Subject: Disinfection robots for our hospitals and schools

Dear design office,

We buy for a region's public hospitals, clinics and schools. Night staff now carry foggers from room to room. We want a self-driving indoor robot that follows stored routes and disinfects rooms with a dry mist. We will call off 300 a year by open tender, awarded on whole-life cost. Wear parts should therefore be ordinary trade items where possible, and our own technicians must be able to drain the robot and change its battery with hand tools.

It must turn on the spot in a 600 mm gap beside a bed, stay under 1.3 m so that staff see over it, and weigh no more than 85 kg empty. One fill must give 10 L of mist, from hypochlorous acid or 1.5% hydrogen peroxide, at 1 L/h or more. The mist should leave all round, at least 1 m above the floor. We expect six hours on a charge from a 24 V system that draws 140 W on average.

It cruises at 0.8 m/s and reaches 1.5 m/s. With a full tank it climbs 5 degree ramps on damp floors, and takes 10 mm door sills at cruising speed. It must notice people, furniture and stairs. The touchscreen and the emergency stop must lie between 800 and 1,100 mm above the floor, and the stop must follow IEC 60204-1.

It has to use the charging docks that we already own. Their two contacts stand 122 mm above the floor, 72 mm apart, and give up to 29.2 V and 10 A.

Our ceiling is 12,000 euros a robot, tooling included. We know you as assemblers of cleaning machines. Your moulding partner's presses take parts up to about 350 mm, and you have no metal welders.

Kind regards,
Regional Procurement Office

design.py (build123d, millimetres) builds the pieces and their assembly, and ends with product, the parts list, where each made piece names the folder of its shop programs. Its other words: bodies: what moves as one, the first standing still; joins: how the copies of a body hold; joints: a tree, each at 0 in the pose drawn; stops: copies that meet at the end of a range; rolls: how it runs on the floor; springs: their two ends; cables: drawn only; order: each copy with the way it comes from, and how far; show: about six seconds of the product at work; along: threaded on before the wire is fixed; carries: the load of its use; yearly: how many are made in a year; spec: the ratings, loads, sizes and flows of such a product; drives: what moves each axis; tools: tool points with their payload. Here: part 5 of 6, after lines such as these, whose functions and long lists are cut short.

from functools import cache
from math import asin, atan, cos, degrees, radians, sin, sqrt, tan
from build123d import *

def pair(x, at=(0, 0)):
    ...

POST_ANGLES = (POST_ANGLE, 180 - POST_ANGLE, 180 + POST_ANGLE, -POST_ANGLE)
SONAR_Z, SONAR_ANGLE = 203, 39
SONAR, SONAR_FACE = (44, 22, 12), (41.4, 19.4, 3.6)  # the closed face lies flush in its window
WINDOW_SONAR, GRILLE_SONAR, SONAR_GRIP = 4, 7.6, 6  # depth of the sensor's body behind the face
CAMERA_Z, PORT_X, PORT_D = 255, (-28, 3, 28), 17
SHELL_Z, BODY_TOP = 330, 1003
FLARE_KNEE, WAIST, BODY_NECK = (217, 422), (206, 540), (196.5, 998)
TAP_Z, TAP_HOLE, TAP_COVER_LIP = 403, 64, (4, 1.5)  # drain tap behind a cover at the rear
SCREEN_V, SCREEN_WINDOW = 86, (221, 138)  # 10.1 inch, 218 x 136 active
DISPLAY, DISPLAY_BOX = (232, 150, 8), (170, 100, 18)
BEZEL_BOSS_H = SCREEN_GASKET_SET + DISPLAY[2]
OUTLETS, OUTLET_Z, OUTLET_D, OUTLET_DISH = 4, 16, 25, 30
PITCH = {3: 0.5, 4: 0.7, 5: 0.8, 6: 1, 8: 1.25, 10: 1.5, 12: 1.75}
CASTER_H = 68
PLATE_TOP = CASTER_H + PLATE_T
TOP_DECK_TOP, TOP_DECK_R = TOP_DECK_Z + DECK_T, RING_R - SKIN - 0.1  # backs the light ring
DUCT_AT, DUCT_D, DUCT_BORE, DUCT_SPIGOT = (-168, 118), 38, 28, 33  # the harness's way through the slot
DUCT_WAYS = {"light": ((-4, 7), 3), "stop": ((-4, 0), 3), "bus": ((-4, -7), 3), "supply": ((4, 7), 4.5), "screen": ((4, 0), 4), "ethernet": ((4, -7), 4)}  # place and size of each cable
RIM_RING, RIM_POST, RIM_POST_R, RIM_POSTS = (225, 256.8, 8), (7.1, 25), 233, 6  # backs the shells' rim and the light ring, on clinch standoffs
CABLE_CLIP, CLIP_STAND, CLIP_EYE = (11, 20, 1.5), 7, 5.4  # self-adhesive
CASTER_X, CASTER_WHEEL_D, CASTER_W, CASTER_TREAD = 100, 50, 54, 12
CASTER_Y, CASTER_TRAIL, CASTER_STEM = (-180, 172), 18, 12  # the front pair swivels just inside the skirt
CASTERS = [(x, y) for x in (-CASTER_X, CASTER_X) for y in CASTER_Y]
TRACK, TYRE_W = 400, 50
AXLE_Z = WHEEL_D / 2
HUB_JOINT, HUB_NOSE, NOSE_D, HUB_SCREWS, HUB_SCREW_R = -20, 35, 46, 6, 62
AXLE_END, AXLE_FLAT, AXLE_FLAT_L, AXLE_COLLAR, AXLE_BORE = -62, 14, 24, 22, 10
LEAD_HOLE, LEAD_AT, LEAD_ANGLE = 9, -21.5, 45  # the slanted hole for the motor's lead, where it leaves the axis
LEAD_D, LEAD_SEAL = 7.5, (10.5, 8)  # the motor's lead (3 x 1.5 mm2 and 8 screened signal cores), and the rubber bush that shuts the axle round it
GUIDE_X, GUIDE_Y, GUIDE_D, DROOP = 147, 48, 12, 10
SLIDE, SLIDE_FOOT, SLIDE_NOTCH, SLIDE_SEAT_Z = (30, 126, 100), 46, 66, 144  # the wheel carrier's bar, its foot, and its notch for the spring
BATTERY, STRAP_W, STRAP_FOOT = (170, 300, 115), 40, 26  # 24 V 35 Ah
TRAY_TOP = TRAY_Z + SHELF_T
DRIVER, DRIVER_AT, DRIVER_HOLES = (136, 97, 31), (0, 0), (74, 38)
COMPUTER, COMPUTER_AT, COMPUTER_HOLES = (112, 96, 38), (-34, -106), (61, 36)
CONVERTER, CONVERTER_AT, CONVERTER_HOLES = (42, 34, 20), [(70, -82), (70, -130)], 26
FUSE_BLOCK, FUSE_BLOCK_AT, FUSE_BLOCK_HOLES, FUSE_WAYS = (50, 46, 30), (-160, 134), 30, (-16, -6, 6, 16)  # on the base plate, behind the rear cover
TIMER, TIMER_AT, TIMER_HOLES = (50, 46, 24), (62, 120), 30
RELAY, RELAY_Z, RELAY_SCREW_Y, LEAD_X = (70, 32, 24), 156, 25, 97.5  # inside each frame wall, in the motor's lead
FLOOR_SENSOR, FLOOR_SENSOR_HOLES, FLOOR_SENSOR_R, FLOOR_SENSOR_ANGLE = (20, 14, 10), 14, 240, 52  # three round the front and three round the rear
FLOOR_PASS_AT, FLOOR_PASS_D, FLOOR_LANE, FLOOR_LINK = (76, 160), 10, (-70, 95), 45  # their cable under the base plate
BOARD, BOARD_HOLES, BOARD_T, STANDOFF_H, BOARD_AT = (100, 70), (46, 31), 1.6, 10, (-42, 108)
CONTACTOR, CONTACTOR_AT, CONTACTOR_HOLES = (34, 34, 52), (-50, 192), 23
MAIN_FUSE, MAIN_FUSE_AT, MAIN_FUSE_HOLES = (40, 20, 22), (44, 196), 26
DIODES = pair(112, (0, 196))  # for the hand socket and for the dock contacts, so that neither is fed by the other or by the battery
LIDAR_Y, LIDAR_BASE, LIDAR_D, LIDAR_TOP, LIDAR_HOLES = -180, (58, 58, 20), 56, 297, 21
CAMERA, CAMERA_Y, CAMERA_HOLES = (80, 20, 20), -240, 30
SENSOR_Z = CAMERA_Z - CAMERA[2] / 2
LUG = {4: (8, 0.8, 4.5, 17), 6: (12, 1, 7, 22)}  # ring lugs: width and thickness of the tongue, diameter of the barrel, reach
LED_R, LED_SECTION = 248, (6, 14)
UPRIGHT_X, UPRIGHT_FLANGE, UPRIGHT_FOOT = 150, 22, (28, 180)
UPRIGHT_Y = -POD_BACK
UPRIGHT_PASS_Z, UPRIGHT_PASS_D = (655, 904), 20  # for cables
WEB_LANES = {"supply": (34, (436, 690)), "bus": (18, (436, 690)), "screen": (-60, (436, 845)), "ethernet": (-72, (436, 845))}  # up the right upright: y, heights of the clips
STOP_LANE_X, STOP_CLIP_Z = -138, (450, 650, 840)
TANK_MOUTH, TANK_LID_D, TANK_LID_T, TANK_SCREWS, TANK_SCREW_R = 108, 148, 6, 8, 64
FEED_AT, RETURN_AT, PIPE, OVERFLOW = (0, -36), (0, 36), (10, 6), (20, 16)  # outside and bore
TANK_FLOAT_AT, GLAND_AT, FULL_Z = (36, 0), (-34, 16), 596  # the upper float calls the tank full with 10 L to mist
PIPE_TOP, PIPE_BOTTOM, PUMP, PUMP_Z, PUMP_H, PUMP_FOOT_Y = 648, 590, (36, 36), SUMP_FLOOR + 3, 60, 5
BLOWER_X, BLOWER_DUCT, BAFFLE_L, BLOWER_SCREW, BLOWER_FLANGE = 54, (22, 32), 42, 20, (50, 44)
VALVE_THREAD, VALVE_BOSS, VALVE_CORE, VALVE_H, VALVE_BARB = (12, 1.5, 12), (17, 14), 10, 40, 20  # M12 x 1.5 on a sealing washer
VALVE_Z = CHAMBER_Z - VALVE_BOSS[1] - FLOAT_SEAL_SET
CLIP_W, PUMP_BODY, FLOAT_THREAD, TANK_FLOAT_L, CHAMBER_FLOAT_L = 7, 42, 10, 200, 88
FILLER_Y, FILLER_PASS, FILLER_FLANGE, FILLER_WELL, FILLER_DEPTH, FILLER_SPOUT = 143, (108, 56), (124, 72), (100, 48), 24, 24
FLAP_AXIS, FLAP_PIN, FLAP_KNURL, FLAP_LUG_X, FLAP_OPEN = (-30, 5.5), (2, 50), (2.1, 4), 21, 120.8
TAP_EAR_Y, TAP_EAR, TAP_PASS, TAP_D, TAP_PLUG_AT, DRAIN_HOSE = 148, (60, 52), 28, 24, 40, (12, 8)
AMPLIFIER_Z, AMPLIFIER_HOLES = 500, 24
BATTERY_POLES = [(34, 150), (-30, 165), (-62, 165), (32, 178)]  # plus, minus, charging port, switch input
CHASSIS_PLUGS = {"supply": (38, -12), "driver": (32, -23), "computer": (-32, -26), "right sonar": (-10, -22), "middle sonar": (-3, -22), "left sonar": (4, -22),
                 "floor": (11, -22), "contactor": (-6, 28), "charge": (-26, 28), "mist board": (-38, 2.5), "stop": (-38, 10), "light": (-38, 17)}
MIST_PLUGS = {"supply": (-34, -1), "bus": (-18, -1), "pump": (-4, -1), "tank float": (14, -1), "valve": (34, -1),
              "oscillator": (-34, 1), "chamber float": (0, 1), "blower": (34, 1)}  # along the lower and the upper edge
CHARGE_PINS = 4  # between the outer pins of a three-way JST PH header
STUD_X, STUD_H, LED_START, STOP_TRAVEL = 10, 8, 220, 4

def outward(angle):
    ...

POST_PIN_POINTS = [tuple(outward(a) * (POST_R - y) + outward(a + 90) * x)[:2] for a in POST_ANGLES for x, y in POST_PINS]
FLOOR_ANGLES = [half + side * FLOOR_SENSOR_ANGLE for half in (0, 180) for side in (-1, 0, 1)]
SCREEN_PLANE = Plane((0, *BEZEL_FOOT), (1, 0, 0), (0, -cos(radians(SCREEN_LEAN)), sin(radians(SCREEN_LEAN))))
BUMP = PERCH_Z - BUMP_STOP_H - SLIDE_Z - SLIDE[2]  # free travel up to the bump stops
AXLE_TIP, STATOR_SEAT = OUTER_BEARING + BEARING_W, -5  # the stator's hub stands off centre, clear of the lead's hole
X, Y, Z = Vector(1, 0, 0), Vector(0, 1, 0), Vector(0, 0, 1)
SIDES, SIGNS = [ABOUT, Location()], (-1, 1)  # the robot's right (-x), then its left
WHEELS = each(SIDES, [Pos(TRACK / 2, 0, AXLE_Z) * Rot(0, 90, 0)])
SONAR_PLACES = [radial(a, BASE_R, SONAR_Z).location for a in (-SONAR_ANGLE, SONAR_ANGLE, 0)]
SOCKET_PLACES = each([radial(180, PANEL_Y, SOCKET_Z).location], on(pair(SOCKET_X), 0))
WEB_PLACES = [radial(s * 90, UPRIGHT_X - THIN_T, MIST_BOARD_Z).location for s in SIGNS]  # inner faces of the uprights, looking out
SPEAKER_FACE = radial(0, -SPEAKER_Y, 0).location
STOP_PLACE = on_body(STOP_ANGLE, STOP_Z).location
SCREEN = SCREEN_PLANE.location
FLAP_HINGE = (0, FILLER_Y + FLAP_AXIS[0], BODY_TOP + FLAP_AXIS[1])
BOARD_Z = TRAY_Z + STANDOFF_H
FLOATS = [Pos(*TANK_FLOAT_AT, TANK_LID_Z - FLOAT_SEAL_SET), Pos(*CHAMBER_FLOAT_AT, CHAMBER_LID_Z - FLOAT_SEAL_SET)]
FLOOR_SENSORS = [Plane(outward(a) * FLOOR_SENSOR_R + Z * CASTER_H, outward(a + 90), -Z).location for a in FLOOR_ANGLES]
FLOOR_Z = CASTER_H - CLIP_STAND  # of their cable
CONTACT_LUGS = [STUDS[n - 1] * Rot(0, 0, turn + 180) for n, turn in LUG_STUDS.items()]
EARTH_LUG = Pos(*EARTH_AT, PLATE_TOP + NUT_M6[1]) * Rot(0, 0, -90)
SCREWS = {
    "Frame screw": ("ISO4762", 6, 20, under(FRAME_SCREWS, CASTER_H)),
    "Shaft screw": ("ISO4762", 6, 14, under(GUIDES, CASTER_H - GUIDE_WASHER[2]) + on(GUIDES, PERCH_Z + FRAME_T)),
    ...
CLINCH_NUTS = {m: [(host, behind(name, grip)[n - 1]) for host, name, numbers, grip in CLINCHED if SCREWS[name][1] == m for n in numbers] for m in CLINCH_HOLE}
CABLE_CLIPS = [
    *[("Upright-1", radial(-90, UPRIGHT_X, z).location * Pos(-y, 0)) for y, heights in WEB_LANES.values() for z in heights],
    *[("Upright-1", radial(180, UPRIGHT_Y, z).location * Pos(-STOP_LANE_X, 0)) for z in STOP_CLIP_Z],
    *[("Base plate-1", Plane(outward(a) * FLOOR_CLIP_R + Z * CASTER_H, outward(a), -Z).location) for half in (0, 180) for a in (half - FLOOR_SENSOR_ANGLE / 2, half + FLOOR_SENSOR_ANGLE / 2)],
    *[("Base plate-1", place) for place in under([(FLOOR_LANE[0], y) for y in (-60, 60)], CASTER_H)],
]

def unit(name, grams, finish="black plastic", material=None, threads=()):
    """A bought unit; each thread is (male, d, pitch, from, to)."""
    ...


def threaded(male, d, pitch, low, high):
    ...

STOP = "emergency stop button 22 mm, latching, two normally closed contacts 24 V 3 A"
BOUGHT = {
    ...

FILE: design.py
    "Filler hose": unit("silicone hose 32 x 36", 11, "#dfe6e6 rubber", "silicone"),
    "Filler clip": unit("stainless spring-band hose clip 36", 6, "stainless steel", "stainless steel 304"),
    "Drain hose": unit("silicone hose 12 x 16", 50, "#dfe6e6 rubber", "silicone"),
    "Feed hose": unit("silicone hose 10 x 14", 8, "#dfe6e6 rubber", "silicone"),
    "Pump hose": unit("silicone hose 10 x 14", 3, "#dfe6e6 rubber", "silicone"),
    "Return hose": unit("silicone hose 10 x 14", 5, "#dfe6e6 rubber", "silicone"),
    "Overflow hose": unit("silicone hose 20 x 24", 14, "#dfe6e6 rubber", "silicone"),
    "Drain clip": unit("stainless ear hose clip 16", 3, "stainless steel", "stainless steel 304"),
    "Hose clip": unit("stainless spring-band hose clip 14", 3, "stainless steel", "stainless steel 304"),
    "Pump clip": unit("stainless A4 ear hose clip 14", 3, "stainless steel", "stainless steel 316"),
    "Overflow clip": unit("stainless spring-band hose clip 24", 4, "stainless steel", "stainless steel 304"),
    "Pump": unit("submersible magnetic-drive pump with strainer and 10 mm barb, 24 V 5 W, 2 L/min", 110, material="PP"),
    "Pump foot": unit("push-in silicone foot 30 x 3.6", 3, "#dfe6e6 rubber", "silicone"),
    "Tank float switch": unit("PP float level switch 200 mm, M10, two floats with reed contacts for empty and full", 32, "white plastic", "PP", threaded(True, FLOAT_THREAD, PITCH[FLOAT_THREAD], 0, 14)),
    "Chamber float switch": unit("PP float level switch 88 mm, M10, reed contact", 20, "white plastic", "PP", threaded(True, FLOAT_THREAD, PITCH[FLOAT_THREAD], 0, 14)),
    "Float seal": unit("silicone sealing washer 10 x 16 x 2", 0.3, "#dfe6e6 rubber", "silicone"),
    "Float nut": {"bought": "ISO4035 M10"},
    "Cable gland": {"bought": "GLAND M12"},
    "Grommet": unit("rubber grommet for a 20 mm hole in 2 mm sheet", 2, "black rubber", "rubber EPDM"),
    "Edge trim": unit("rubber edge trim (grommet strip) for 4 mm sheet", 5, "black rubber", "rubber EPDM"),
    "Cable clip": unit("self-adhesive nylon cable clip 5 mm", 0.6, "white plastic", "PA6"),
    "Duct grommet": unit("rubber grommet, bore 33, for a 39 mm hole in 4 mm sheet", 4, "black rubber", "rubber EPDM"),
    "Duct seal": unit("slit rubber sealing insert for six cables in a 28 mm bore", 7, "black rubber", "rubber EPDM"),
    "Inlet seal": unit("self-adhesive closed-cell silicone sponge ring 52 x 66 x 6", 3, "#bcbcc0 rubber", "foam"),
    "Pod seal": unit("self-adhesive closed-cell silicone sponge tape 2 x 3", 0.6, "#bcbcc0 rubber", "foam"),
    "Top seal": unit("self-adhesive closed-cell silicone sponge strip 10 x 6", 15, "#bcbcc0 rubber", "foam"),
    "Intake filter": unit("polyurethane filter foam 96 x 108 x 10, 45 ppi, in a self-adhesive frame of closed-cell sponge", 5, "#3a3a40 rubber", "foam"),
    "Filler seal": unit("EPDM tank grommet for 32 mm pipe", 9, "black rubber", "rubber EPDM"),
    "Disc O-ring": unit("O-ring 16 x 2 FKM", 0.3, "black rubber", "rubber FKM"),
    "Atomiser disc": unit("glass-faced ultrasonic atomiser disc 20 mm in its holder, 1.7 MHz, 0.3 L/h", 8, "#d9cfa8 plastic", "ceramic"),
    "Drain valve": unit("PP solenoid valve, normally open, M12 x 1.5 to 10 mm barb, 24 V 4 W", 85, material="PP", threads=threaded(True, *VALVE_THREAD[:2], 0, VALVE_THREAD[2])),
    "Valve seal": unit("silicone sealing washer 12 x 17 x 2", 0.3, "#dfe6e6 rubber", "silicone"),
    "Blower": unit("moisture-proof radial blower fan 80 x 28 with inlet guard, 24 V 5 W, speed controlled", 110),
    "Riser O-ring": unit("O-ring 46 x 2.5 FKM", 1.4, "black rubber", "rubber FKM"),
    "Disc oscillator": unit("four-channel 1.7 MHz oscillator module, conformally coated, with heat sink and guarded fan, 24 V 80 W", 210, "blackened steel", "aluminium"),
    "Speaker": unit("loudspeaker 40 mm, 4 ohm 3 W", 45),
    "Amplifier": unit("stereo audio amplifier module 12 V, 2 x 3 W", 20),
    "Touchscreen": unit("10.1 inch touchscreen 1280 x 800 with Android computer and Wi-Fi, 12 V 8 W", 750, "#1b66cc plastic", "glass"),
    "Antenna": unit("self-adhesive Wi-Fi foil antenna", 2),
    "Flap pin": unit("stainless A4 pin 2 x 50, knurled at one end", 1.2, "stainless steel", "stainless steel 316"),
    "Stop switch": unit(STOP, 35, "yellow plastic", threads=threaded(True, 22, 1, -16, 0)),
    "Stop mushroom": unit(STOP, 12, "red plastic"),
    "Stop nut": unit("panel nut M22 x 1", 2, threads=threaded(False, 22, 1, 0, 4)),
}


def some(name, *numbers):
    return [f"{name}-{n}" for n in numbers]


def of_side(side, **counts):
    """The copies that belong to one of two wheels, from each piece's count on a wheel."""
    return [f"{name.replace('_', ' ')}-{(side - 1) * count + n}" for name, count in counts.items() for n in range(1, count + 1)]


def put(names, way=None, travel=0, **more):
    step = {"put": [names] if isinstance(names, str) else names, **more}
    return {**step, "from": list(way), "travel": travel} if way else step


def along_axes(places, travel):
    """Steps that bring each named copy in along the z of its place."""
    ways = {}
    for name, place in places.items():
        ways.setdefault(tuple(round(v, 5) for v in Plane(place).z_dir), []).append(name)
    return [put(names, way, travel) for way, names in ways.items()]


def drive(name, *numbers):
    """Steps that drive screws: all of that name, or those numbered."""
    _, _, length, places = SCREWS[name]
    return along_axes({f"{name}-{n}": places[n - 1] for n in numbers or range(1, len(places) + 1)}, length + 4)


def group(name, *steps):
    return {"group": name, "steps": list(steps)}


FITTINGS = [
    *[(f"Clinch nut M{m}-{n}", host, place, "press") for m, nuts in CLINCH_NUTS.items() for n, (host, place) in enumerate(nuts, 1)],
    *[(f"Cable clip-{n}", host, place, "glue") for n, (host, place) in enumerate(CABLE_CLIPS, 1)],
]


def fitted(host, *steps):
    """A sheet piece that gets its clinch nuts and cable clips on the bench."""
    return group(host.lower(), put(host), *along_axes({name: place for name, owner, place, _ in FITTINGS if owner == host}, 6), *steps)


def wheel_unit(k):
    """Hub motor and carrier of one side, built on a bench."""
    out, first = X * SIGNS[k - 1], 2 * k - 1
    rings = [[f"Bearing inner ring-{n}", f"Bearing outer ring-{n}"] for n in (first, first + 1)]
    bushes = of_side(k, Linear_bush=4)
    return [
        group(f"cover {k}", put(f"Hub cover-{k}"), put(rings[0], out, 20), put(f"Lip seal-{k}", -out, 10), put(f"Encoder ring-{k}", out, 10)),
        group(f"hub {k}", put(f"Hub-{k}"), put(rings[1], -out, 55), put(f"Magnet ring-{k}", -out, 40), put(f"Tyre-{k}", -out, 55)),
        group(f"carrier {k}", put(f"Wheel carrier-{k}"), put(bushes[::2], -Z, 50), put(bushes[1::2], Z, 35), put(f"Spring seat-{k}", Z, 50), *drive("Seat screw", k)),
        group(f"wheel {k}", put(f"Axle-{k}"), put(f"Axle key-{k}", Y * SIGNS[k - 1], 10), put(f"Stator-{k}", out, 55), put(f"Encoder head-{k}", -out, 60),
              *drive("Encoder screw", first, first + 1), put(f"@cover {k}", -out, 50), put(f"@hub {k}", out, 60), *drive("Hub screw", *range(6 * k - 5, 6 * k + 1)),
              put(f"Lead seal-{k}", -out, 12), put(f"@carrier {k}", Z, 120), put(f"Axle cap-{k}", -Z, 80), *drive("Cap screw", first, first + 1)),
    ]


SCREEN_OUT, RIVET_NUTS = SCREEN_PLANE.z_dir, some("Rivet nut", *range(1, TANK_SCREWS + 1))
TANK_PADS = {1: some("Strap pad", 3, 5), 2: some("Strap pad", 4, 6)}
POST_PIN_NAMES, FOUR = some("Post pin", *range(1, len(POST_PIN_POINTS) + 1)), (1, 2, 3, 4)
RIM_POST_NAMES = some("Rim post", *range(1, RIM_POSTS + 1))
# Hose clips are slid on where they are listed, and closed once their hose sits on its pipe or barb
# The wheels hang on their droop stops while the spring caps go on: each lies on its free spring, 3 above the perch, until its screws draw it down
# Service, with the rear shell off and air duct and filler pipe out: the riser is pushed up, and after three spring clips and four clamp screws
# the atomiser slides out to the rear. The tank's lid then lifts with the pump through the shelf's window. The fuses stand behind the rear cover.
ORDER = [
    fitted("Base plate-1", put(POST_PIN_NAMES, Z, 12), put("Cable bush-1", Z, 12), put(some("Floor sensor", *range(1, len(FLOOR_ANGLES) + 1)), -Z, 15), *drive("Floor screw"), *drive("Earth stud"),
           put("Strap hook-1", Z, 12), *drive("Hook screw"), put("Earth nut-1", Z, 20), put("Earth lug-1", Z, 15), put("Earth lock nut-1", Z, 15)),
    put("@base plate-1"),
    *[put([f"Caster {part}-{k}" for part in ("stem", "fork", "wheels")], -Z, 25) for k in FOUR],
    put(some("Caster nut", *FOUR), Z, 12),
    fitted("Frame wall-1", put("Edge trim-1", in_place="opened"),  # a strip that is pushed onto the edge
           put(["Tray guide-1", "Brake relay-1"], X, 40), *drive("Guide screw", 1, 2), *drive("Relay screw", 1, 2)),
    fitted("Frame wall-2", put(["Tray guide-2", "Brake relay-2"], -X, 40), *drive("Guide screw", 3, 4), *drive("Relay screw", 3, 4)),
    put("@frame wall-1", Z, 30), put("@frame wall-2", Z, 30), *drive("Frame screw"),
    put(some("Guide shaft", *FOUR), Z, 200), put(some("Shaft washer", *FOUR), -Z, 10), *drive("Shaft screw", *FOUR), put(some("Droop stop", *FOUR), Z, 200),
    *wheel_unit(1), put("@wheel 1", Z, 280), *wheel_unit(2), put("@wheel 2", Z, 280), put(some("Bump stop", *FOUR), Z, 120),
    *[step for k in (1, 2) for step in (fitted(f"Spring perch-{k}"), put(f"@spring perch-{k}", Z, 120))], *drive("Shaft screw", 5, 6, 7, 8), *drive("Perch screw"),
    put(some("Wheel spring", 1, 2), Z, 150), put(some("Spring cap", 1, 2), Z, 120), *drive("Preload screw"),
    group("battery strap-1", put("Battery strap-1"), put(some("Strap pad", 1, 2), -Z, 10), put("Battery-1", -Z, 130)), put("@battery strap-1", -Y, 450), *drive("Battery screw"),
    put(["Contactor-1", "Main fuse-1", *some("Charge diode", 1, 2)], Y, 90), put("Fuse block-1", Z, 200), *drive("Power screw"),
    group("contacts", put("Contact carrier-1"), put(some("Contact sleeve", 1, 2, 3, 4), Y, 20), put(some("Charging contact", 1, 2), Y, 10), *drive("Contact screw"),
          put(some("Contact washer", *FOUR), -Y, 20), put(some("Contact spacer", *FOUR), -Y, 20)),
    group("rear panel", put("Rear panel-1"), put("@contacts", Y, 25), *drive("Carrier screw"), put(some("Contact lug", 1, 2, 3), -Y, 15), put(some("Contact nut", *FOUR), -Y, 15),
          put(["Power switch-1", "Charging socket-1"], Y, 30), put(some("Panel nut", 1, 2), -Y, 30)),
    put("@rear panel", Y, 50), *drive("Panel screw"),
    put(some("Cover post", 1, 2, 3, 4), Z, 200), *drive("Post screw"),
    group("sensors", put("Sensor bracket-1"), put(["Lidar base-1", "Lidar head-1"], Z, 30), put("Depth camera-1", Z, 30), *drive("Sensor screw")),
    group("deck", put("Chassis deck-1"), put("@sensors", -Z, 40), *drive("Bracket screw"), put(some("Slot post", 1, 2, 3, 4), Z, 10), *drive("Slot screw", 1, 2, 3, 4)),
    put("@deck", Z, 40), *drive("Deck screw"),
    fitted("Electronics tray-1", put(some("Standoff", *FOUR), -Z, 14),
           put(["Motor driver-1", "Navigation computer-1", "Converter 12 V-1", "Converter 5 V-1", "Stop timer-1", "Chassis board-1"], Z, 50), *drive("Unit screw"), *drive("Board screw")),
    put("@electronics tray-1", -Y, 420), *drive("Tray screw"),
    put("Lower liner-1", Z, 40), *drive("Liner screw", 1, 2, 3, 4), put("Harness duct-1", Z, 40),
    fitted("Top deck-1", put(RIM_POST_NAMES, -Z, 30), put(["Spill grommet-1", "Duct grommet-1"], Z, 10), put("Upper liner-1", -Z, 10), *drive("Liner screw", 5, 6, 7, 8), put("LED strip-1", Z, 10)),
    put("@top deck-1", Z, 45), *drive("Slot screw", 5, 6, 7, 8), put("Duct seal-1", Z, 15), put("Light ring-1", Z, 40),
    group("drip tray", put("Drip tray-1"), put("Tray drain-1", -Z, 10)), put("@drip tray", Z, 280), put("Rim ring-1", Z, 20), *drive("Rim screw"),
    group("pump", put("Pump-1"), put("Pump foot-1", -Z, 8), put("Pump hose-1", Z, 20), put("Pump clip-1", Z, 35), put("Pump clip-2", Z, 15)),
    group("tank lid", put("Tank lid-1"), put(["Feed pipe-1", "Return pipe-1", "Overflow pipe-1"], -Z, 40), put("Float seal-1", -Z, 10), put("Tank float switch-1", -Z, 225),
          put("Float nut-1", Z, 12), put("Cable gland-1", Z, 12), put("@pump", -Z, 70)),
    group("tank", put("Tank-1"), put("Drain elbow-1", -Z, 10), put("Spill spigot-1", Z, 10), put(RIVET_NUTS, Z, 20), put("Filler seal-1", Z, 16), put("Tank gasket-1", Z, 10),
          put("@tank lid", Z, 220), put(some("Lid sleeve", *range(1, TANK_SCREWS + 1)), Z, 12), *drive("Tank screw")),
    *[fitted(f"Tank strap-{k}", put(pads, -Z, 10)) for k, pads in TANK_PADS.items()],
    group("drain hose", put("Drain hose-1"), put(some("Drain clip", 1, 2), Y, 15)),
    fitted("Tank cradle-1", put("Tap grommet-1", Y, 10), put("@tank", Z, 65), put("@tank strap-1", Z, 200), put("@tank strap-2", Z, 200), *drive("Cradle screw", 1, 2, 3, 4),
           put(["Tap body-1", "Tap plug-1"], Y, 40), put("@drain hose", -Y, 25),
           put("Speaker bracket-1", -Y, 100), *drive("Cradle screw", 5, 6), put([*some("Speaker", 1, 2), "Amplifier-1"], -Y, 30), *drive("Speaker screw")),

    fitted("Upright-1", put(some("Standoff", 5, 6, 7, 8), X, 14)), fitted("Upright-2", put(some("Standoff", 9, 10, 11, 12), -X, 14)), fitted("Chamber shelf-1"),
    group("tower", put("@tank cradle-1"), put("@upright-1", -X, 40), *drive("Shelf screw", 1, 3), put("@chamber shelf-1", X, 40), *drive("Shelf screw", 5, 7),
          put("@upright-2", X, 40), *drive("Shelf screw", 2, 4, 6, 8)),
    put("@tower", Z, 40), *drive("Upright screw"),
    put("Spill pipe-1", Z, 600), group("spill hose", put("Spill hose-1"), put(some("Spill clip", 1, 2), -Z, 15)), put("@spill hose", Z, 25),
    put(["Feed hose-1", "Return hose-1", "Overflow hose-1"], Z, 30), put([*some("Hose clip", 1, 2), "Overflow clip-1"], Z, 90), put([*some("Hose clip", 3, 4), "Overflow clip-2"], Z, 20),
    group("chamber lid", put("Chamber lid-1"), put("Splash plate-1", -Z, 30), put("Float seal-2", -Z, 10), put("Chamber float switch-1", -Z, 50), put("Float nut-2", Z, 15),
          put("Blower gasket-1", Z, 20), put("Blower-1", Z, 20), *drive("Blower screw")),
    group("atomiser", put("Mist chamber-1"), put(some("Disc O-ring", 1, 2, 3, 4), -Z, 40), put(some("Atomiser disc", 1, 2, 3, 4), -Z, 40), put("Disc clamp-1", -Z, 30), *drive("Foot screw"),
          put("Valve seal-1", -Z, 20), put("Drain valve-1", -Z, 20), put("Chamber gasket-1", Z, 10), put("@chamber lid", Z, 95), *drive("Lid screw")),
    put("@atomiser", Z, 340), *drive("Clamp screw"),
    group("air duct", put("Air duct-1"), put("Inlet seal-1", -X, 10)), {"put": ["@air duct"], "path": [[10, 0, 0], [0, 200, 0]]}, *drive("Duct screw"),
    group("riser", put("Mist riser-1"), put(some("Riser O-ring", 1, 2), in_place="opened")), put("@riser", Z, 160), put("Filler pipe-1", Z, 410),
    put("Filler hose-1", Z, 25), put("Filler clip-1", Z, 40), put("Filler clip-2", Z, 15),
    group("filler", put("Filler cup-1"), put("Filler plug-1", Z, 40), put("Filler flap-1", Z, 15), put("Flap pin-1", X, 60)),
    group("top cover", put("Top cover-1"), put("Top seal-1", -Z, 10), put("Pod seal-1", -Y, 10), put("Collar gasket-1", Z, 10), put("@filler", Z, 55)),
    group("collar", put("Collar-1"), put(some("Antenna", 1, 2), -Z, 40)),
    group("head", put("Neck-1"), put(some("Neck insert", *FOUR), -Z, 45), put("Head-1", Z, 10),
          *[put(f"Nozzle-{k + 1}", outward(360 * (k + 0.5) / OUTLETS), 15) for k in range(OUTLETS)]),
    fitted("Top plate-1", put("@top cover", Z, 55), put("@collar", Z, 20), *drive("Collar screw"), put(some("Neck spacer", *FOUR), Z, 45), put("@head", Z, 45), *drive("Neck screw")),
    put("@top plate-1", Z, 80), *drive("Shelf screw", 9, 10, 11, 12),
    put(some("Grommet", 1, 2), -X, 10), put(some("Grommet", 3, 4), X, 10), put("Mist board-1", -X, 30), put("Disc oscillator-1", X, 30), *drive("Mist board screw"),
    put(some("Lower rail", 1, 2), Z, 15), *drive("Rail screw", 1, 4), put("Seam rail-1", -X, 50), put("Seam rail-2", X, 50), *drive("Rail screw", 2, 3, 5, 6),
    group("screen", put("Bezel-1"), put("Screen gasket-1", -SCREEN_OUT, 15), put("Touchscreen-1", -SCREEN_OUT, 15)),
    group("pod", put("Screen pod-1"), put("@screen", SCREEN_OUT, 40), {"put": ["Screen clamp-1"], "path": [list(-SCREEN_OUT * 21), [0, 110, 0]]}, *drive("Screen screw")),
    put("@pod", -Y, 60), *drive("Pod ear screw"), *drive("Pod top screw"),
    put("Front shell-1", -Y, 270),
    group("rear shell", put("Rear shell-1"), put("Intake filter-1", -Y, 20), put(["Stop switch-1", "Stop mushroom-1"], Plane(STOP_PLACE).z_dir, 50), put("Stop nut-1", -Plane(STOP_PLACE).z_dir, 45)),
    put("@rear shell", Y, 270), *drive("Shell screw"), put("Drain cover-1", Y, 30),
    put("Skirt-1", -Y, 270), put("Skirt-2", Y, 270), *drive("Skirt screw"),
    group("front cover", put("Front cover-1"), put("Seam strip-1", -outward(POST_ANGLES[0]), 15), put("Seam strip-4", -outward(POST_ANGLES[3]), 15), put("Sensor panel-1", Y, 15),
          *[step for k, (insert, angle) in enumerate((("Sonar window-1", -SONAR_ANGLE), ("Sonar window-2", SONAR_ANGLE), ("Sonar grille-1", 0)), 1)
            for step in (put(insert, -outward(angle), 15), put(f"Sonar-{k}", -outward(angle), 20))]),
    group("rear cover", put("Rear cover-1"), put("Seam strip-2", -outward(POST_ANGLES[1]), 15), put("Seam strip-3", -outward(POST_ANGLES[2]), 15)),
    put("@front cover", -Y, 180), put("@rear cover", Y, 180), *drive("Strip screw"),
    put("Side cover-1", -X, 50), put("Side cover-2", X, 50), *drive("Cover screw"),
]


def joined(how, to, *names):
    return [[name, to, how] for name in names]


JOINS = [
    *[join for k in (1, 2) for join in (
        *joined("press", f"Axle-{k}", *of_side(k, Axle_key=1, Stator=1, Lead_seal=1)),
        *joined("press", f"Axle-{k}", *of_side(k, Bearing_inner_ring=2)),  # these rings stand still, and are a push fit that lets the outer one float
        *joined("press", f"Hub cover-{k}", f"Bearing outer ring-{2 * k - 1}", f"Lip seal-{k}"), *joined("glue", f"Hub cover-{k}", f"Encoder ring-{k}"),
        *joined("press", f"Hub-{k}", f"Bearing outer ring-{2 * k}"), *joined("glue", f"Hub-{k}", f"Magnet ring-{k}", f"Tyre-{k}"),
        *joined("glue", f"Wheel carrier-{k}", *of_side(k, Linear_bush=4)),  # retaining compound
        *joined("press", f"Upright-{k}", *some("Standoff", *range(4 * k + 1, 4 * k + 5)), *of_side(k, Grommet=2)), *joined("glue", f"Tank strap-{k}", *TANK_PADS[k]),
        *joined("glue", "Front cover-1", f"Sonar window-{k}"), *joined("glue", f"Sonar window-{k}", f"Sonar-{k}"))],
    *[[name, host, how] for name, host, _, how in FITTINGS],
    *joined("press", "Base plate-1", "Cable bush-1", *POST_PIN_NAMES), *[join for n in FOUR for join in joined("press", f"Guide shaft-{n}", f"Bump stop-{n}", f"Droop stop-{n}")],
    *joined("press", "Top deck-1", "Duct grommet-1", *RIM_POST_NAMES), *joined("press", "Harness duct-1", "Duct grommet-1", "Duct seal-1"), *joined("glue", "Air duct-1", "Inlet seal-1"),
    *joined("glue", "Top cover-1", "Top seal-1", "Pod seal-1", "Collar gasket-1"), *joined("press", "Neck-1", *some("Neck insert", *FOUR)),  # the inserts go in hot
    *joined("press", "Frame wall-1", "Edge trim-1"), *joined("glue", "Battery strap-1", *some("Strap pad", 1, 2)), *joined("press", "Electronics tray-1", *some("Standoff", 1, 2, 3, 4)),
    *joined("glue", "Front cover-1", "Seam strip-1", "Seam strip-4", "Sensor panel-1", "Sonar grille-1"), *joined("glue", "Sonar grille-1", "Sonar-3"),  # solvent cement; silicone at the sensors
    *joined("glue", "Rear cover-1", "Seam strip-2", "Seam strip-3"), *joined("glue", "Upper liner-1", "Light ring-1"), *joined("glue", "Drip tray-1", "Tray drain-1"),
    *joined("glue", "Top deck-1", "LED strip-1", "Drip tray-1", "Light ring-1"), *joined("glue", "Bezel-1", "Screen pod-1", "Screen gasket-1"),  # acrylic adhesive
    *joined("crimp", "Tank-1", *RIVET_NUTS), *joined("press", "Tank-1", "Filler seal-1"), *joined("press", "Filler seal-1", "Filler pipe-1"),
    *joined("weld", "Tank-1", "Drain elbow-1", "Spill spigot-1"),  # spin weld
    *joined("press", "Spill grommet-1", "Top deck-1", "Spill pipe-1"), *joined("press", "Spill hose-1", "Spill spigot-1", "Spill pipe-1"), *joined("clamp", "Spill hose-1", *some("Spill clip", 1, 2)),
    *joined("press", "Filler pipe-1", "Filler hose-1"), *joined("clamp", "Filler hose-1", *some("Filler clip", 1, 2)),
    *joined("weld", "Tank lid-1", "Feed pipe-1", "Return pipe-1", "Overflow pipe-1"),  # hot gas
    *joined("weld", "Chamber lid-1", "Splash plate-1"),  # hot plate
    *joined("press", "Pump-1", "Pump foot-1", "Pump hose-1"), *joined("clamp", "Pump hose-1", *some("Pump clip", 1, 2)),
    *joined("press", "Feed pipe-1", "Pump hose-1", "Feed hose-1"), *joined("press", "Return pipe-1", "Return hose-1"), *joined("press", "Overflow pipe-1", "Overflow hose-1"),
    *joined("press", "Drain elbow-1", "Drain hose-1"), *joined("press", "Tap grommet-1", "Tank cradle-1", "Tap body-1"),
    *joined("clamp", "Drain hose-1", *some("Drain clip", 1, 2)), *joined("clamp", "Overflow hose-1", *some("Overflow clip", 1, 2)),
    *joined("clamp", "Feed hose-1", *some("Hose clip", 1, 3)), *joined("clamp", "Return hose-1", *some("Hose clip", 2, 4)),
    *joined("press", "Riser O-ring-1", "Mist riser-1", "Chamber lid-1"),  # the riser floats on its O-rings, captive between two sockets
    *joined("glue", "Top cover-1", "Filler cup-1"), *joined("glue", "Collar-1", *some("Antenna", 1, 2)), *joined("glue", "Rear shell-1", "Intake filter-1"), *joined("press", "Filler cup-1", "Flap pin-1"),
    *joined("glue", "Neck-1", "Head-1"), *joined("glue", "Head-1", *some("Nozzle", *range(1, OUTLETS + 1))),
]

SIDE_NAMES = {1: "right", 2: "left"}
CASTER_NAMES = ("front right", "rear right", "front left", "rear left")
BODIES = {"chassis": ["Base plate-1"], "lidar": ["Lidar head-1"], "flap": ["Filler flap-1"], "plug": ["Filler plug-1"], "tap": ["Tap plug-1"], "drain cover": ["Drain cover-1"],
          "stop button": ["Stop mushroom-1"]}
JOINTS = [
    {"name": "lidar", "type": "hinge", "on": "chassis", "moves": "lidar", "at": [0, LIDAR_Y, SENSOR_Z + LIDAR_BASE[2]], "axis": [0, 0, 1]},
    {"name": "flap", "type": "hinge", "on": "chassis", "moves": "flap", "at": FLAP_HINGE, "axis": [1, 0, 0], "range": [0, FLAP_OPEN], "holds_by": "hand"},
    {"name": "plug", "type": "slide", "on": "chassis", "moves": "plug", "at": [0, FILLER_Y, BODY_TOP - FILLER_DEPTH], "axis": [0, 0, 1], "range": [0, 120], "loose": True,
     "after": {"flap": FLAP_OPEN}},
    {"name": "drain cover", "type": "slide", "on": "chassis", "moves": "drain cover", "at": [0, FLARE_KNEE[0], TAP_Z], "axis": [0, 1, 0], "range": [0, 60], "loose": True},
    {"name": "tap", "type": "hinge", "on": "chassis", "moves": "tap", "at": [0, TAP_EAR_Y + TAP_PLUG_AT, TAP_Z], "axis": [0, 0, 1], "holds_by": ["Tap plug-1", "Tap body-1"]},
    {"name": "stop button", "type": "slide", "on": "chassis", "moves": "stop button", "at": list(STOP_PLACE.position), "axis": list(-Plane(STOP_PLACE).z_dir), "range": [0, STOP_TRAVEL],
     "holds_by": ["Stop mushroom-1", "Stop switch-1"]},
]
for k, side in SIDE_NAMES.items():
    BODIES[f"{side} carrier"] = of_side(k, Wheel_carrier=1, Linear_bush=4, Axle_cap=1, Cap_screw=2, Spring_seat=1, Seat_screw=1, Axle=1, Axle_key=1, Lead_seal=1,
                                        Stator=1, Encoder_head=1, Encoder_screw=2, Bearing_inner_ring=2)
    BODIES[f"{side} wheel"] = of_side(k, Hub=1, Hub_cover=1, Hub_screw=HUB_SCREWS, Magnet_ring=1, Tyre=1, Encoder_ring=1, Lip_seal=1, Bearing_outer_ring=2)
    JOINTS += [
        {"name": f"{side} suspension", "type": "slide", "on": "chassis", "moves": f"{side} carrier", "at": [SIGNS[k - 1] * GUIDE_X, GUIDE_Y, SLIDE_SEAT_Z], "axis": [0, 0, 1], "range": [-DROOP, BUMP]},
        {"name": f"{side} wheel", "type": "hinge", "on": f"{side} carrier", "moves": f"{side} wheel", "at": [SIGNS[k - 1] * TRACK / 2, 0, AXLE_Z], "axis": [1, 0, 0]},
    ]
for k, (corner, (x, y)) in enumerate(zip(CASTER_NAMES, CASTERS), 1):
    BODIES[f"{corner} fork"], BODIES[f"{corner} caster"] = [f"Caster fork-{k}"], [f"Caster wheels-{k}"]
    JOINTS += [
        {"name": f"{corner} swivel", "type": "hinge", "on": "chassis", "moves": f"{corner} fork", "at": [x, y, CASTER_H - 15], "axis": [0, 0, 1]},
        {"name": f"{corner} caster", "type": "hinge", "on": f"{corner} fork", "moves": f"{corner} caster", "at": [x, y + CASTER_TRAIL, CASTER_WHEEL_D / 2], "axis": [1, 0, 0]},
    ]


# ---------------------------------------------------------------- cables
BEND, TIGHT = 3.5, 3.1  # radius, in diameters
RED, BLACK, GREY, BLUE = "red rubber", "black rubber", "grey rubber", "blue rubber"


def waypoints(d, corners, body, bend=BEND):
    """Points and directions along straight runs that are joined by bends."""
    ways = [(b - a).normalized() for a, b in zip(corners, corners[1:])]
    points = [(corners[0], ways[0])]
    for corner, before, after in zip(corners[1:], ways, ways[1:]):
        run = bend * d * tan(radians(before.get_angle(after) / 2))
        points += [(corner - before * run, before), (corner + after * run, after)]
    points.append((corners[-1], ways[-1]))
    kept = [points[0]] + [b for a, b in zip(points, points[1:]) if (b[0] - a[0]).length > 0.01]
    return [[body, [round(v, 2) for v in point], [round(v, 4) for v in way]] for point, way in kept]


def cable(d, finish, start, end, *moves, bend=BEND):
    """From terminal to terminal. A move is a point, the coordinates that change, or the letters of those that take the end's value."""
    corners, end = [Vector(start)], dict(zip("xyz", end))
    for move in (*moves, "xyz"):
        change = {k: end[k] for k in move} if isinstance(move, str) else move if isinstance(move, dict) else dict(zip("xyz", move))
        corners.append(Vector(*{**dict(zip("xyz", corners[-1])), **change}.values()))
    return {"d": d, "finish": finish, "through": waypoints(d, corners, "chassis", bend)}


def at(place, *point):
    return (place * Pos(*point)).position


def motor_leads(k):
    """From the stator through the axle, in a free bow that follows the suspension, to the brake relay; and from there up to the driver."""
    side, wheel, slant, reach = SIGNS[k - 1], WHEELS[k - 1], STATOR_SEAT - LEAD_AT, RELAY[1] / 2 + 2
    wide = 1  # it takes the bend in the axle wide
    belly = Vector(side * LEAD_X, 0, AXLE_Z)  # the bow swings out to here, which leaves it slack for the whole droop
    inside = waypoints(LEAD_D, [at(wheel, 0, slant * tan(radians(LEAD_ANGLE)) - wide, STATOR_SEAT), at(wheel, 0, -wide, LEAD_AT),
                                at(wheel, 0, 0, AXLE_END + LEAD_SEAL[1] + 1), belly, belly + Z * BEND * LEAD_D], f"{SIDE_NAMES[k]} carrier")
    fixed = waypoints(LEAD_D, [Vector(side * LEAD_X, 0, RELAY_Z - reach - 2), Vector(side * LEAD_X, 0, RELAY_Z - reach)], "chassis")
    return [{"d": LEAD_D, "finish": BLACK, "through": inside + fixed},
            cable(LEAD_D, BLACK, (side * LEAD_X, 0, RELAY_Z + reach), (side * (DRIVER[0] / 2 + 6), 0, TRAY_TOP + DRIVER[2] / 2 + 2), "z", bend=TIGHT)]


def lug_mouth(place, m):
    _, _, barrel, reach = LUG[m]
    return at(place, reach, 0, barrel / 2 + 0.1)


def floor_link(first, second):
    """From the end of one floor sensor round the rim, through a clip, to the next."""
    a, b, depth = FLOOR_SENSORS[first], FLOOR_SENSORS[second], CASTER_H - FLOOR_Z
    return cable(3, GREY, at(a, FLOOR_SENSOR[0] / 2, 0, depth), at(b, -FLOOR_SENSOR[0] / 2, 0, depth), at(a, FLOOR_LINK, 0, depth), at(b, -FLOOR_LINK, 0, depth))


def floor_plug(n, out=0):
    """The socket of a floor sensor that looks toward the robot's axis."""
    return outward(FLOOR_ANGLES[n]) * (FLOOR_SENSOR_R - FLOOR_SENSOR[1] / 2 - out) + Z * FLOOR_Z


PLUS, MINUS, PORT, SWITCH_INPUT = (Vector(x, BATTERY[1] / 2 + 8, z) for x, z in BATTERY_POLES)
FUSE_IN, FUSE_OUT = (Vector(*p, PLATE_TOP + MAIN_FUSE[2] + STUD_H) for p in pair(STUD_X, MAIN_FUSE_AT))
HAND_IN, HAND_OUT, DOCK_OUT, DOCK_IN = (Vector(*p, FUSE_IN.Z) for diode in DIODES for p in pair(STUD_X, diode))
SWITCHED, CONTACTOR_IN = (Vector(*p, PLATE_TOP + CONTACTOR[2] + STUD_H) for p in pair(STUD_X, CONTACTOR_AT))
DRIVER_PLUS, DRIVER_MINUS = (Vector(x, DRIVER[1] / 2 - 14, TRAY_TOP + DRIVER[2] + 2) for x in (SWITCHED.X, MINUS.X))
TIMER_PLACE, PC, DC_12, DC_5 = (Pos(*p, TRAY_TOP) for p in (TIMER_AT, COMPUTER_AT, *CONVERTER_AT))
BLOCK = Pos(*FUSE_BLOCK_AT, PLATE_TOP)
FUSED = [at(BLOCK, x, FUSE_BLOCK[1] / 2 - 6, FUSE_BLOCK[2]) for x in FUSE_WAYS]
BLOCK_X, PC_X, PC_Y, DC_TOP = FUSE_BLOCK[0] / 2, COMPUTER[0] / 2 + 4, COMPUTER[1] / 2 + 5, CONVERTER[2] + 3
CHASSIS = {name: Vector(*BOARD_AT, BOARD_Z + BOARD_T) + Vector(p) for name, p in CHASSIS_PLUGS.items()}
MIST = {name: at(WEB_PLACES[0], x, edge * (BOARD[1] / 2 - 4), STANDOFF_H + BOARD_T + 2.4) for name, (x, edge) in MIST_PLUGS.items()}
LIDAR_AT, CAMERA_AT, OSCILLATOR = Pos(0, LIDAR_Y, SENSOR_Z + 10), Pos(0, CAMERA_Y, CAMERA_Z), WEB_PLACES[1] * Pos(0, 0, STANDOFF_H + 6)
SONAR_BACKS = [place * Pos(0, 0, -depth - SONAR[2]) for place, depth in zip(SONAR_PLACES, (WINDOW_SONAR, WINDOW_SONAR, GRILLE_SONAR))]
SCREEN_BACK, AMPLIFIER = SCREEN * Pos(0, SCREEN_V, -BEZEL_BOSS_H - DISPLAY_BOX[2]), SPEAKER_FACE * Pos(0, AMPLIFIER_Z, 6)
DOCK_PLUS, SOCKET_MINUS, DOCK_MINUS = (lug_mouth(place, 4) for place in CONTACT_LUGS)
DUCT = {name: {"x": DUCT_AT[0] + x, "y": DUCT_AT[1] + y} for name, ((x, y), _) in DUCT_WAYS.items()}
LANE_Z = (230, 243, 256)  # over the tray
WEB_X, (LOW_PASS, HIGH_PASS) = -UPRIGHT_X - CLIP_STAND, UPRIGHT_PASS_Z
LANE_Y = {name: y for name, (y, _) in WEB_LANES.items()}

# Rails
#   24 V main: battery, 25.6 V 35 Ah, through the 40 A main fuse. The power switch turns the battery's own output on.
#   24 V drive: main, through the contactor to the motor driver, 14 A rated and 40 A peak, 6 mm2; to each motor 7 A and 20 A, 1.5 mm2 a phase.
#   24 V armed: from the chassis board through the stop button's two contacts in series. By the fourth core of each CAN lead it feeds the driver's quick-stop input
#     and the coil of the mist board's relay, and through the stop timer the contactor's coil. The button cuts oscillator, pump and blower at once and has the driver
#     brake to rest; 1.5 s later the contactor cuts the drives, whatever the controllers do (stop category 1 of IEC 60204-1).
#   Frame: bonded to battery minus by 6 mm2, at a stud of its own.
#   24 V services: main, by 6 mm2 to the fuse block: chassis board 2 A, mist board 7.5 A, each converter 5 A.
#   12 V 5 A: converter; computer 1.3 A, touchscreen with amplifier 1.2 A.   5 V 5 A: converter; laser scanner 0.5 A.
#   Charging, 29.2 V 10 A: dock contacts and hand socket, each through a fused diode of its own to the battery's charging port, so that the bare contacts are dead.
#     The chassis board senses both inlets, and leaves the contactor open while the hand charger is plugged in.
# Loads and inputs
#   Each hub motor, with Hall sensors and encoder: one channel of the motor driver, by the lead through its axle and its brake relay.
#   Each brake relay: an output of the driver, by two more cores of that lead. Without supply it shorts the windings: the robot then stops within 0.4 m from 1 m/s,
#     and can be pushed slowly. It has no parking brake, and creeps down a ramp.
#   Laser scanner: Ethernet from the computer.   Depth camera: USB from the computer.   Touchscreen: Ethernet from the computer.
#   Three sonars, stop button, stop timer and LED strip: chassis board, a cable each.   Six floor sensors: chassis board, in a chain, with one input for each row of three.
#   Computer, chassis board, motor driver and mist board: one CAN bus.
#   Pump, drain valve, blower, oscillator with its fan and both float switches: mist board, a cable each.   Four discs: oscillator, a coaxial lead each.
#   The tank's upper float has the screen and the speakers call "full"; its lower float stops the mist.
#   Speakers: amplifier, fed by the touchscreen.   Antennas: touchscreen.
# A grey, blue or thin black cable is a sheath with several cores. Plugs and the lugs on bought units aren't drawn: there a cable ends on its stud or socket
CABLES = [
    # battery, drive and charging
    cable(6, RED, PLUS, FUSE_IN, "y"),
    cable(6, RED, FUSE_OUT, CONTACTOR_IN, {"z": 164}, "xy"),
    cable(6, RED, SWITCHED, DRIVER_PLUS, {"z": LANE_Z[2]}, "y"),
    cable(6, BLACK, MINUS, DRIVER_MINUS, {"y": 180}, {"z": LANE_Z[2]}, "y"),
    *motor_leads(1), *motor_leads(2),
    cable(3, BLACK, at(SOCKET_PLACES[0], 0, 0, -26), SWITCH_INPUT),
    cable(3, BLACK, DOCK_MINUS, PORT + (-7, -3, -4), {"x": -82}, {"y": 190}, "z", "y"),
    cable(3, RED, DOCK_PLUS, DOCK_IN, {"x": 75}, "xy"),
    cable(3, RED, DOCK_OUT, HAND_OUT, {"z": 141}, {"y": 217}, "x", "y"),
    cable(3, RED, HAND_OUT + (0, -4, -4), PORT + (-7, -3, 4), "y", "z"),
    cable(3, BLACK, at(SOCKET_PLACES[1], -5, -4, -26), SOCKET_MINUS, {"y": 203}, {"z": 152}, "y"),
    cable(3, RED, at(SOCKET_PLACES[1], 5, 4, -26), HAND_IN, {"y": 203}, {"x": -90}, "xy"),
    *[cable(1.6, RED, CHASSIS["charge"] + X * side * CHARGE_PINS / 2, stud + (0, 4, -4), {"z": 232}, {"y": 210}, "x", "z") for side, stud in zip(SIGNS, (HAND_IN, DOCK_IN))],
    # services
    cable(5, RED, FUSE_OUT + (0, 4, -4), at(BLOCK, BLOCK_X, 19, 19), {"y": 218}, {"x": -80}, {"y": 165, "z": PLATE_TOP + 19}, {"x": -103}, {"x": -123, "y": FUSE_BLOCK_AT[1] + 19}),
    cable(5, BLACK, MINUS + (0, -5, -7), at(BLOCK, BLOCK_X, 19, 9), "z"),
    cable(5, "green rubber", lug_mouth(EARTH_LUG, 6), MINUS + (7, -2.2, 0), "y", "z", bend=TIGHT),  # 6 mm2, like the leads behind the main fuse
    cable(4, GREY, FUSED[3], CHASSIS["supply"], {"z": LANE_Z[1]}, "x", {"y": 131}, {"y": 116, "z": 228}, "y"),
    cable(4, GREY, FUSED[2], at(DC_12, 12, 0, DC_TOP), {"z": 170}, {"y": 156, "z": 200}, {"z": LANE_Z[1]}, "x", "y"),
    cable(4, GREY, FUSED[0], at(DC_5, 12, 0, DC_TOP), {"z": 170}, {"y": 161, "z": 200}, {"z": LANE_Z[1]}, {"x": 89}, {"y": -85}, "xy"),
    cable(3, GREY, at(DC_12, -CONVERTER[0] / 2, -8, 14), at(PC, PC_X, 16, 14)),
    cable(3, GREY, at(DC_5, -12, 0, DC_TOP), at(LIDAR_AT, 20, LIDAR_BASE[1] / 2), "z", "x"),
    # sensors and control in the base
    cable(4, BLUE, at(LIDAR_AT, -8, LIDAR_BASE[1] / 2), at(PC, 0, -PC_Y, 14), {"y": -100}, {"x": -64}, {"y": -222}, "z", "x"),  # each RJ45 plug has 35 straight
    cable(3, BLACK, at(CAMERA_AT, CAMERA[0] / 2, 0), at(PC, 36, -PC_Y, 14), {"x": 56}, "z", {"x": COMPUTER_AT[0] + 36, "y": -215}),
    cable(3, GREY, at(PC, -PC_X, 16, 19), CHASSIS["computer"], {"z": 236}, {"y": 50}, "xy"),
    cable(3, GREY, (-10, DRIVER[1] / 2 + 4, TRAY_TOP + DRIVER[2] / 2 + 2), CHASSIS["driver"], {"y": 63.5}, {"z": 240}, "y"),
    cable(3, GREY, CHASSIS["contactor"], at(TIMER_PLACE, -TIMER[0] / 2 - 4, 16, TIMER[2] - 4), "z"),
    cable(3, GREY, at(TIMER_PLACE, -12, TIMER[1] / 2 + 5, TIMER[2] - 10), (CONTACTOR_AT[0] + 2, CONTACTOR_AT[1] - 14, PLATE_TOP + CONTACTOR[2]), {"y": 170}, "x", {"z": 175}, {"y": CONTACTOR_AT[1] - 14, "z": 150}),
    cable(3, GREY, CHASSIS["floor"], floor_plug(3), {"z": 235}, dict(zip("xy", FLOOR_PASS_AT)), {"z": FLOOR_Z - 6}, (110, 142, FLOOR_Z), {"x": 150}, floor_plug(3, 18)),
    floor_link(3, 4), floor_link(4, 5), floor_link(0, 1), floor_link(1, 2),
    cable(3, GREY, floor_plug(5), floor_plug(0), floor_plug(5, 78), dict(zip("xy", FLOOR_LANE)), {"y": -FLOOR_LANE[1]}, floor_plug(0, 78)),
    cable(3, BLACK, CHASSIS["right sonar"], SONAR_BACKS[0].position, {"z": 246}, {"y": 10}, {"x": -84, "y": -100}, {"y": -168}, "z", at(SONAR_BACKS[0], 0, 0, -35)),
    cable(3, BLACK, CHASSIS["middle sonar"], SONAR_BACKS[2].position, {"z": 246}, {"y": 15}, {"x": 30, "y": -50}, {"y": -100, "z": 228}, {"y": -185}, at(SONAR_BACKS[2], 0, 0, -20)),
    cable(3, BLACK, CHASSIS["left sonar"], SONAR_BACKS[1].position, {"z": 246}, {"y": 20}, {"x": 38, "y": -45}, {"y": -100, "z": 228}, {"y": -168}, at(SONAR_BACKS[1], 0, 0, -35)),
    # harness through the duct
    cable(3, GREY, CHASSIS["light"], outward(LED_START + 2) * (LED_R - LED_SECTION[0]) + Z * (TOP_DECK_TOP + LED_SECTION[1] / 2), {"z": LANE_Z[0]}, DUCT["light"], {"z": 350},
          outward(LED_START + 2) * (RIM_RING[0] - 10) + Z * 350, "z"),
    cable(3, "yellow rubber", CHASSIS["stop"], at(STOP_PLACE, 0, 0, -42), {"z": LANE_Z[0]}, DUCT["stop"], {"z": 392}, (STOP_LANE_X, UPRIGHT_Y + CLIP_STAND, 420), {"z": 888}, at(STOP_PLACE, 0, 0, -66)),
    cable(3, GREY, CHASSIS["mist board"], MIST["bus"], {"z": LANE_Z[0]}, DUCT["bus"], {"z": 384}, {"y": 60}, {"x": WEB_X, "y": LANE_Y["bus"]}, {"z": 712}, {"x": MIST["bus"].X, "z": 740}),
    cable(4.5, BLACK, FUSED[1], MIST["supply"], {"z": 215}, {**DUCT["supply"], "z": 248}, {"z": 374}, {"x": WEB_X, "y": LANE_Y["supply"]}, {"z": 712}, {"x": MIST["supply"].X, "z": 740}),
    cable(4, GREY, at(DC_12, -12, 0, DC_TOP), at(SCREEN_BACK, -45, 0), {"z": LANE_Z[1]}, {"x": 24, "y": 40}, {"y": DUCT["screen"]["y"]}, DUCT["screen"], {"z": 364}, {"x": WEB_X, "y": 80},
          {"y": LANE_Y["screen"]}, {"z": 915}, "x", at(SCREEN_BACK, -45, 0, -25)),
    cable(4, BLUE, at(PC, -36, -PC_Y, 14), at(SCREEN_BACK, -65, 0), {"y": -210}, {"x": -100}, {"z": LANE_Z[1]}, {"y": DUCT["ethernet"]["y"]}, DUCT["ethernet"], {"z": 354}, {"x": WEB_X, "y": 80},
          {"y": LANE_Y["ethernet"]}, {"z": 880}, "x", at(SCREEN_BACK, -65, 0, -45)),
    # mist unit
    cable(4.5, BLACK, (-11, -22, PUMP_Z + PUMP_BODY), MIST["pump"], {"z": 510}, (*GLAND_AT, 570), {"z": 662}, {"x": -80, "y": MIST["pump"].Y, "z": LOW_PASS + 1}, "x"),
    cable(3, GREY, at(FLOATS[0], 0, 0, 14), MIST["tank float"], {"z": LOW_PASS + 1}, {"y": -54}, {"x": -40}, {"x": -110, "y": -4}, "x", {"z": 690}, {"y": MIST["tank float"].Y, "z": 725}),
    cable(3, GREY, (RETURN_AT[0] + 40, RETURN_AT[1], VALVE_Z + 12 - VALVE_H), MIST["valve"], {"x": 54}, {"y": -20}, {"y": -64, "z": 664}, {"x": -60}, (-120, -1, LOW_PASS - 4.5), {"x": -170},
          {"z": 690}, (MIST["valve"].X, MIST["valve"].Y, 735)),
    cable(3, GREY, at(FLOATS[1], 0, 0, 14), MIST["chamber float"], {"z": HIGH_PASS}, "x"),
    cable(3, GREY, (BLOWER_X - BLOWER_DUCT[0] / 2 - 3, MIST["blower"].Y, HIGH_PASS), MIST["blower"], {"x": -70}, {"x": -120, "y": -4.5}, "x", {"z": 872}, {"y": MIST["blower"].Y, "z": 835}),
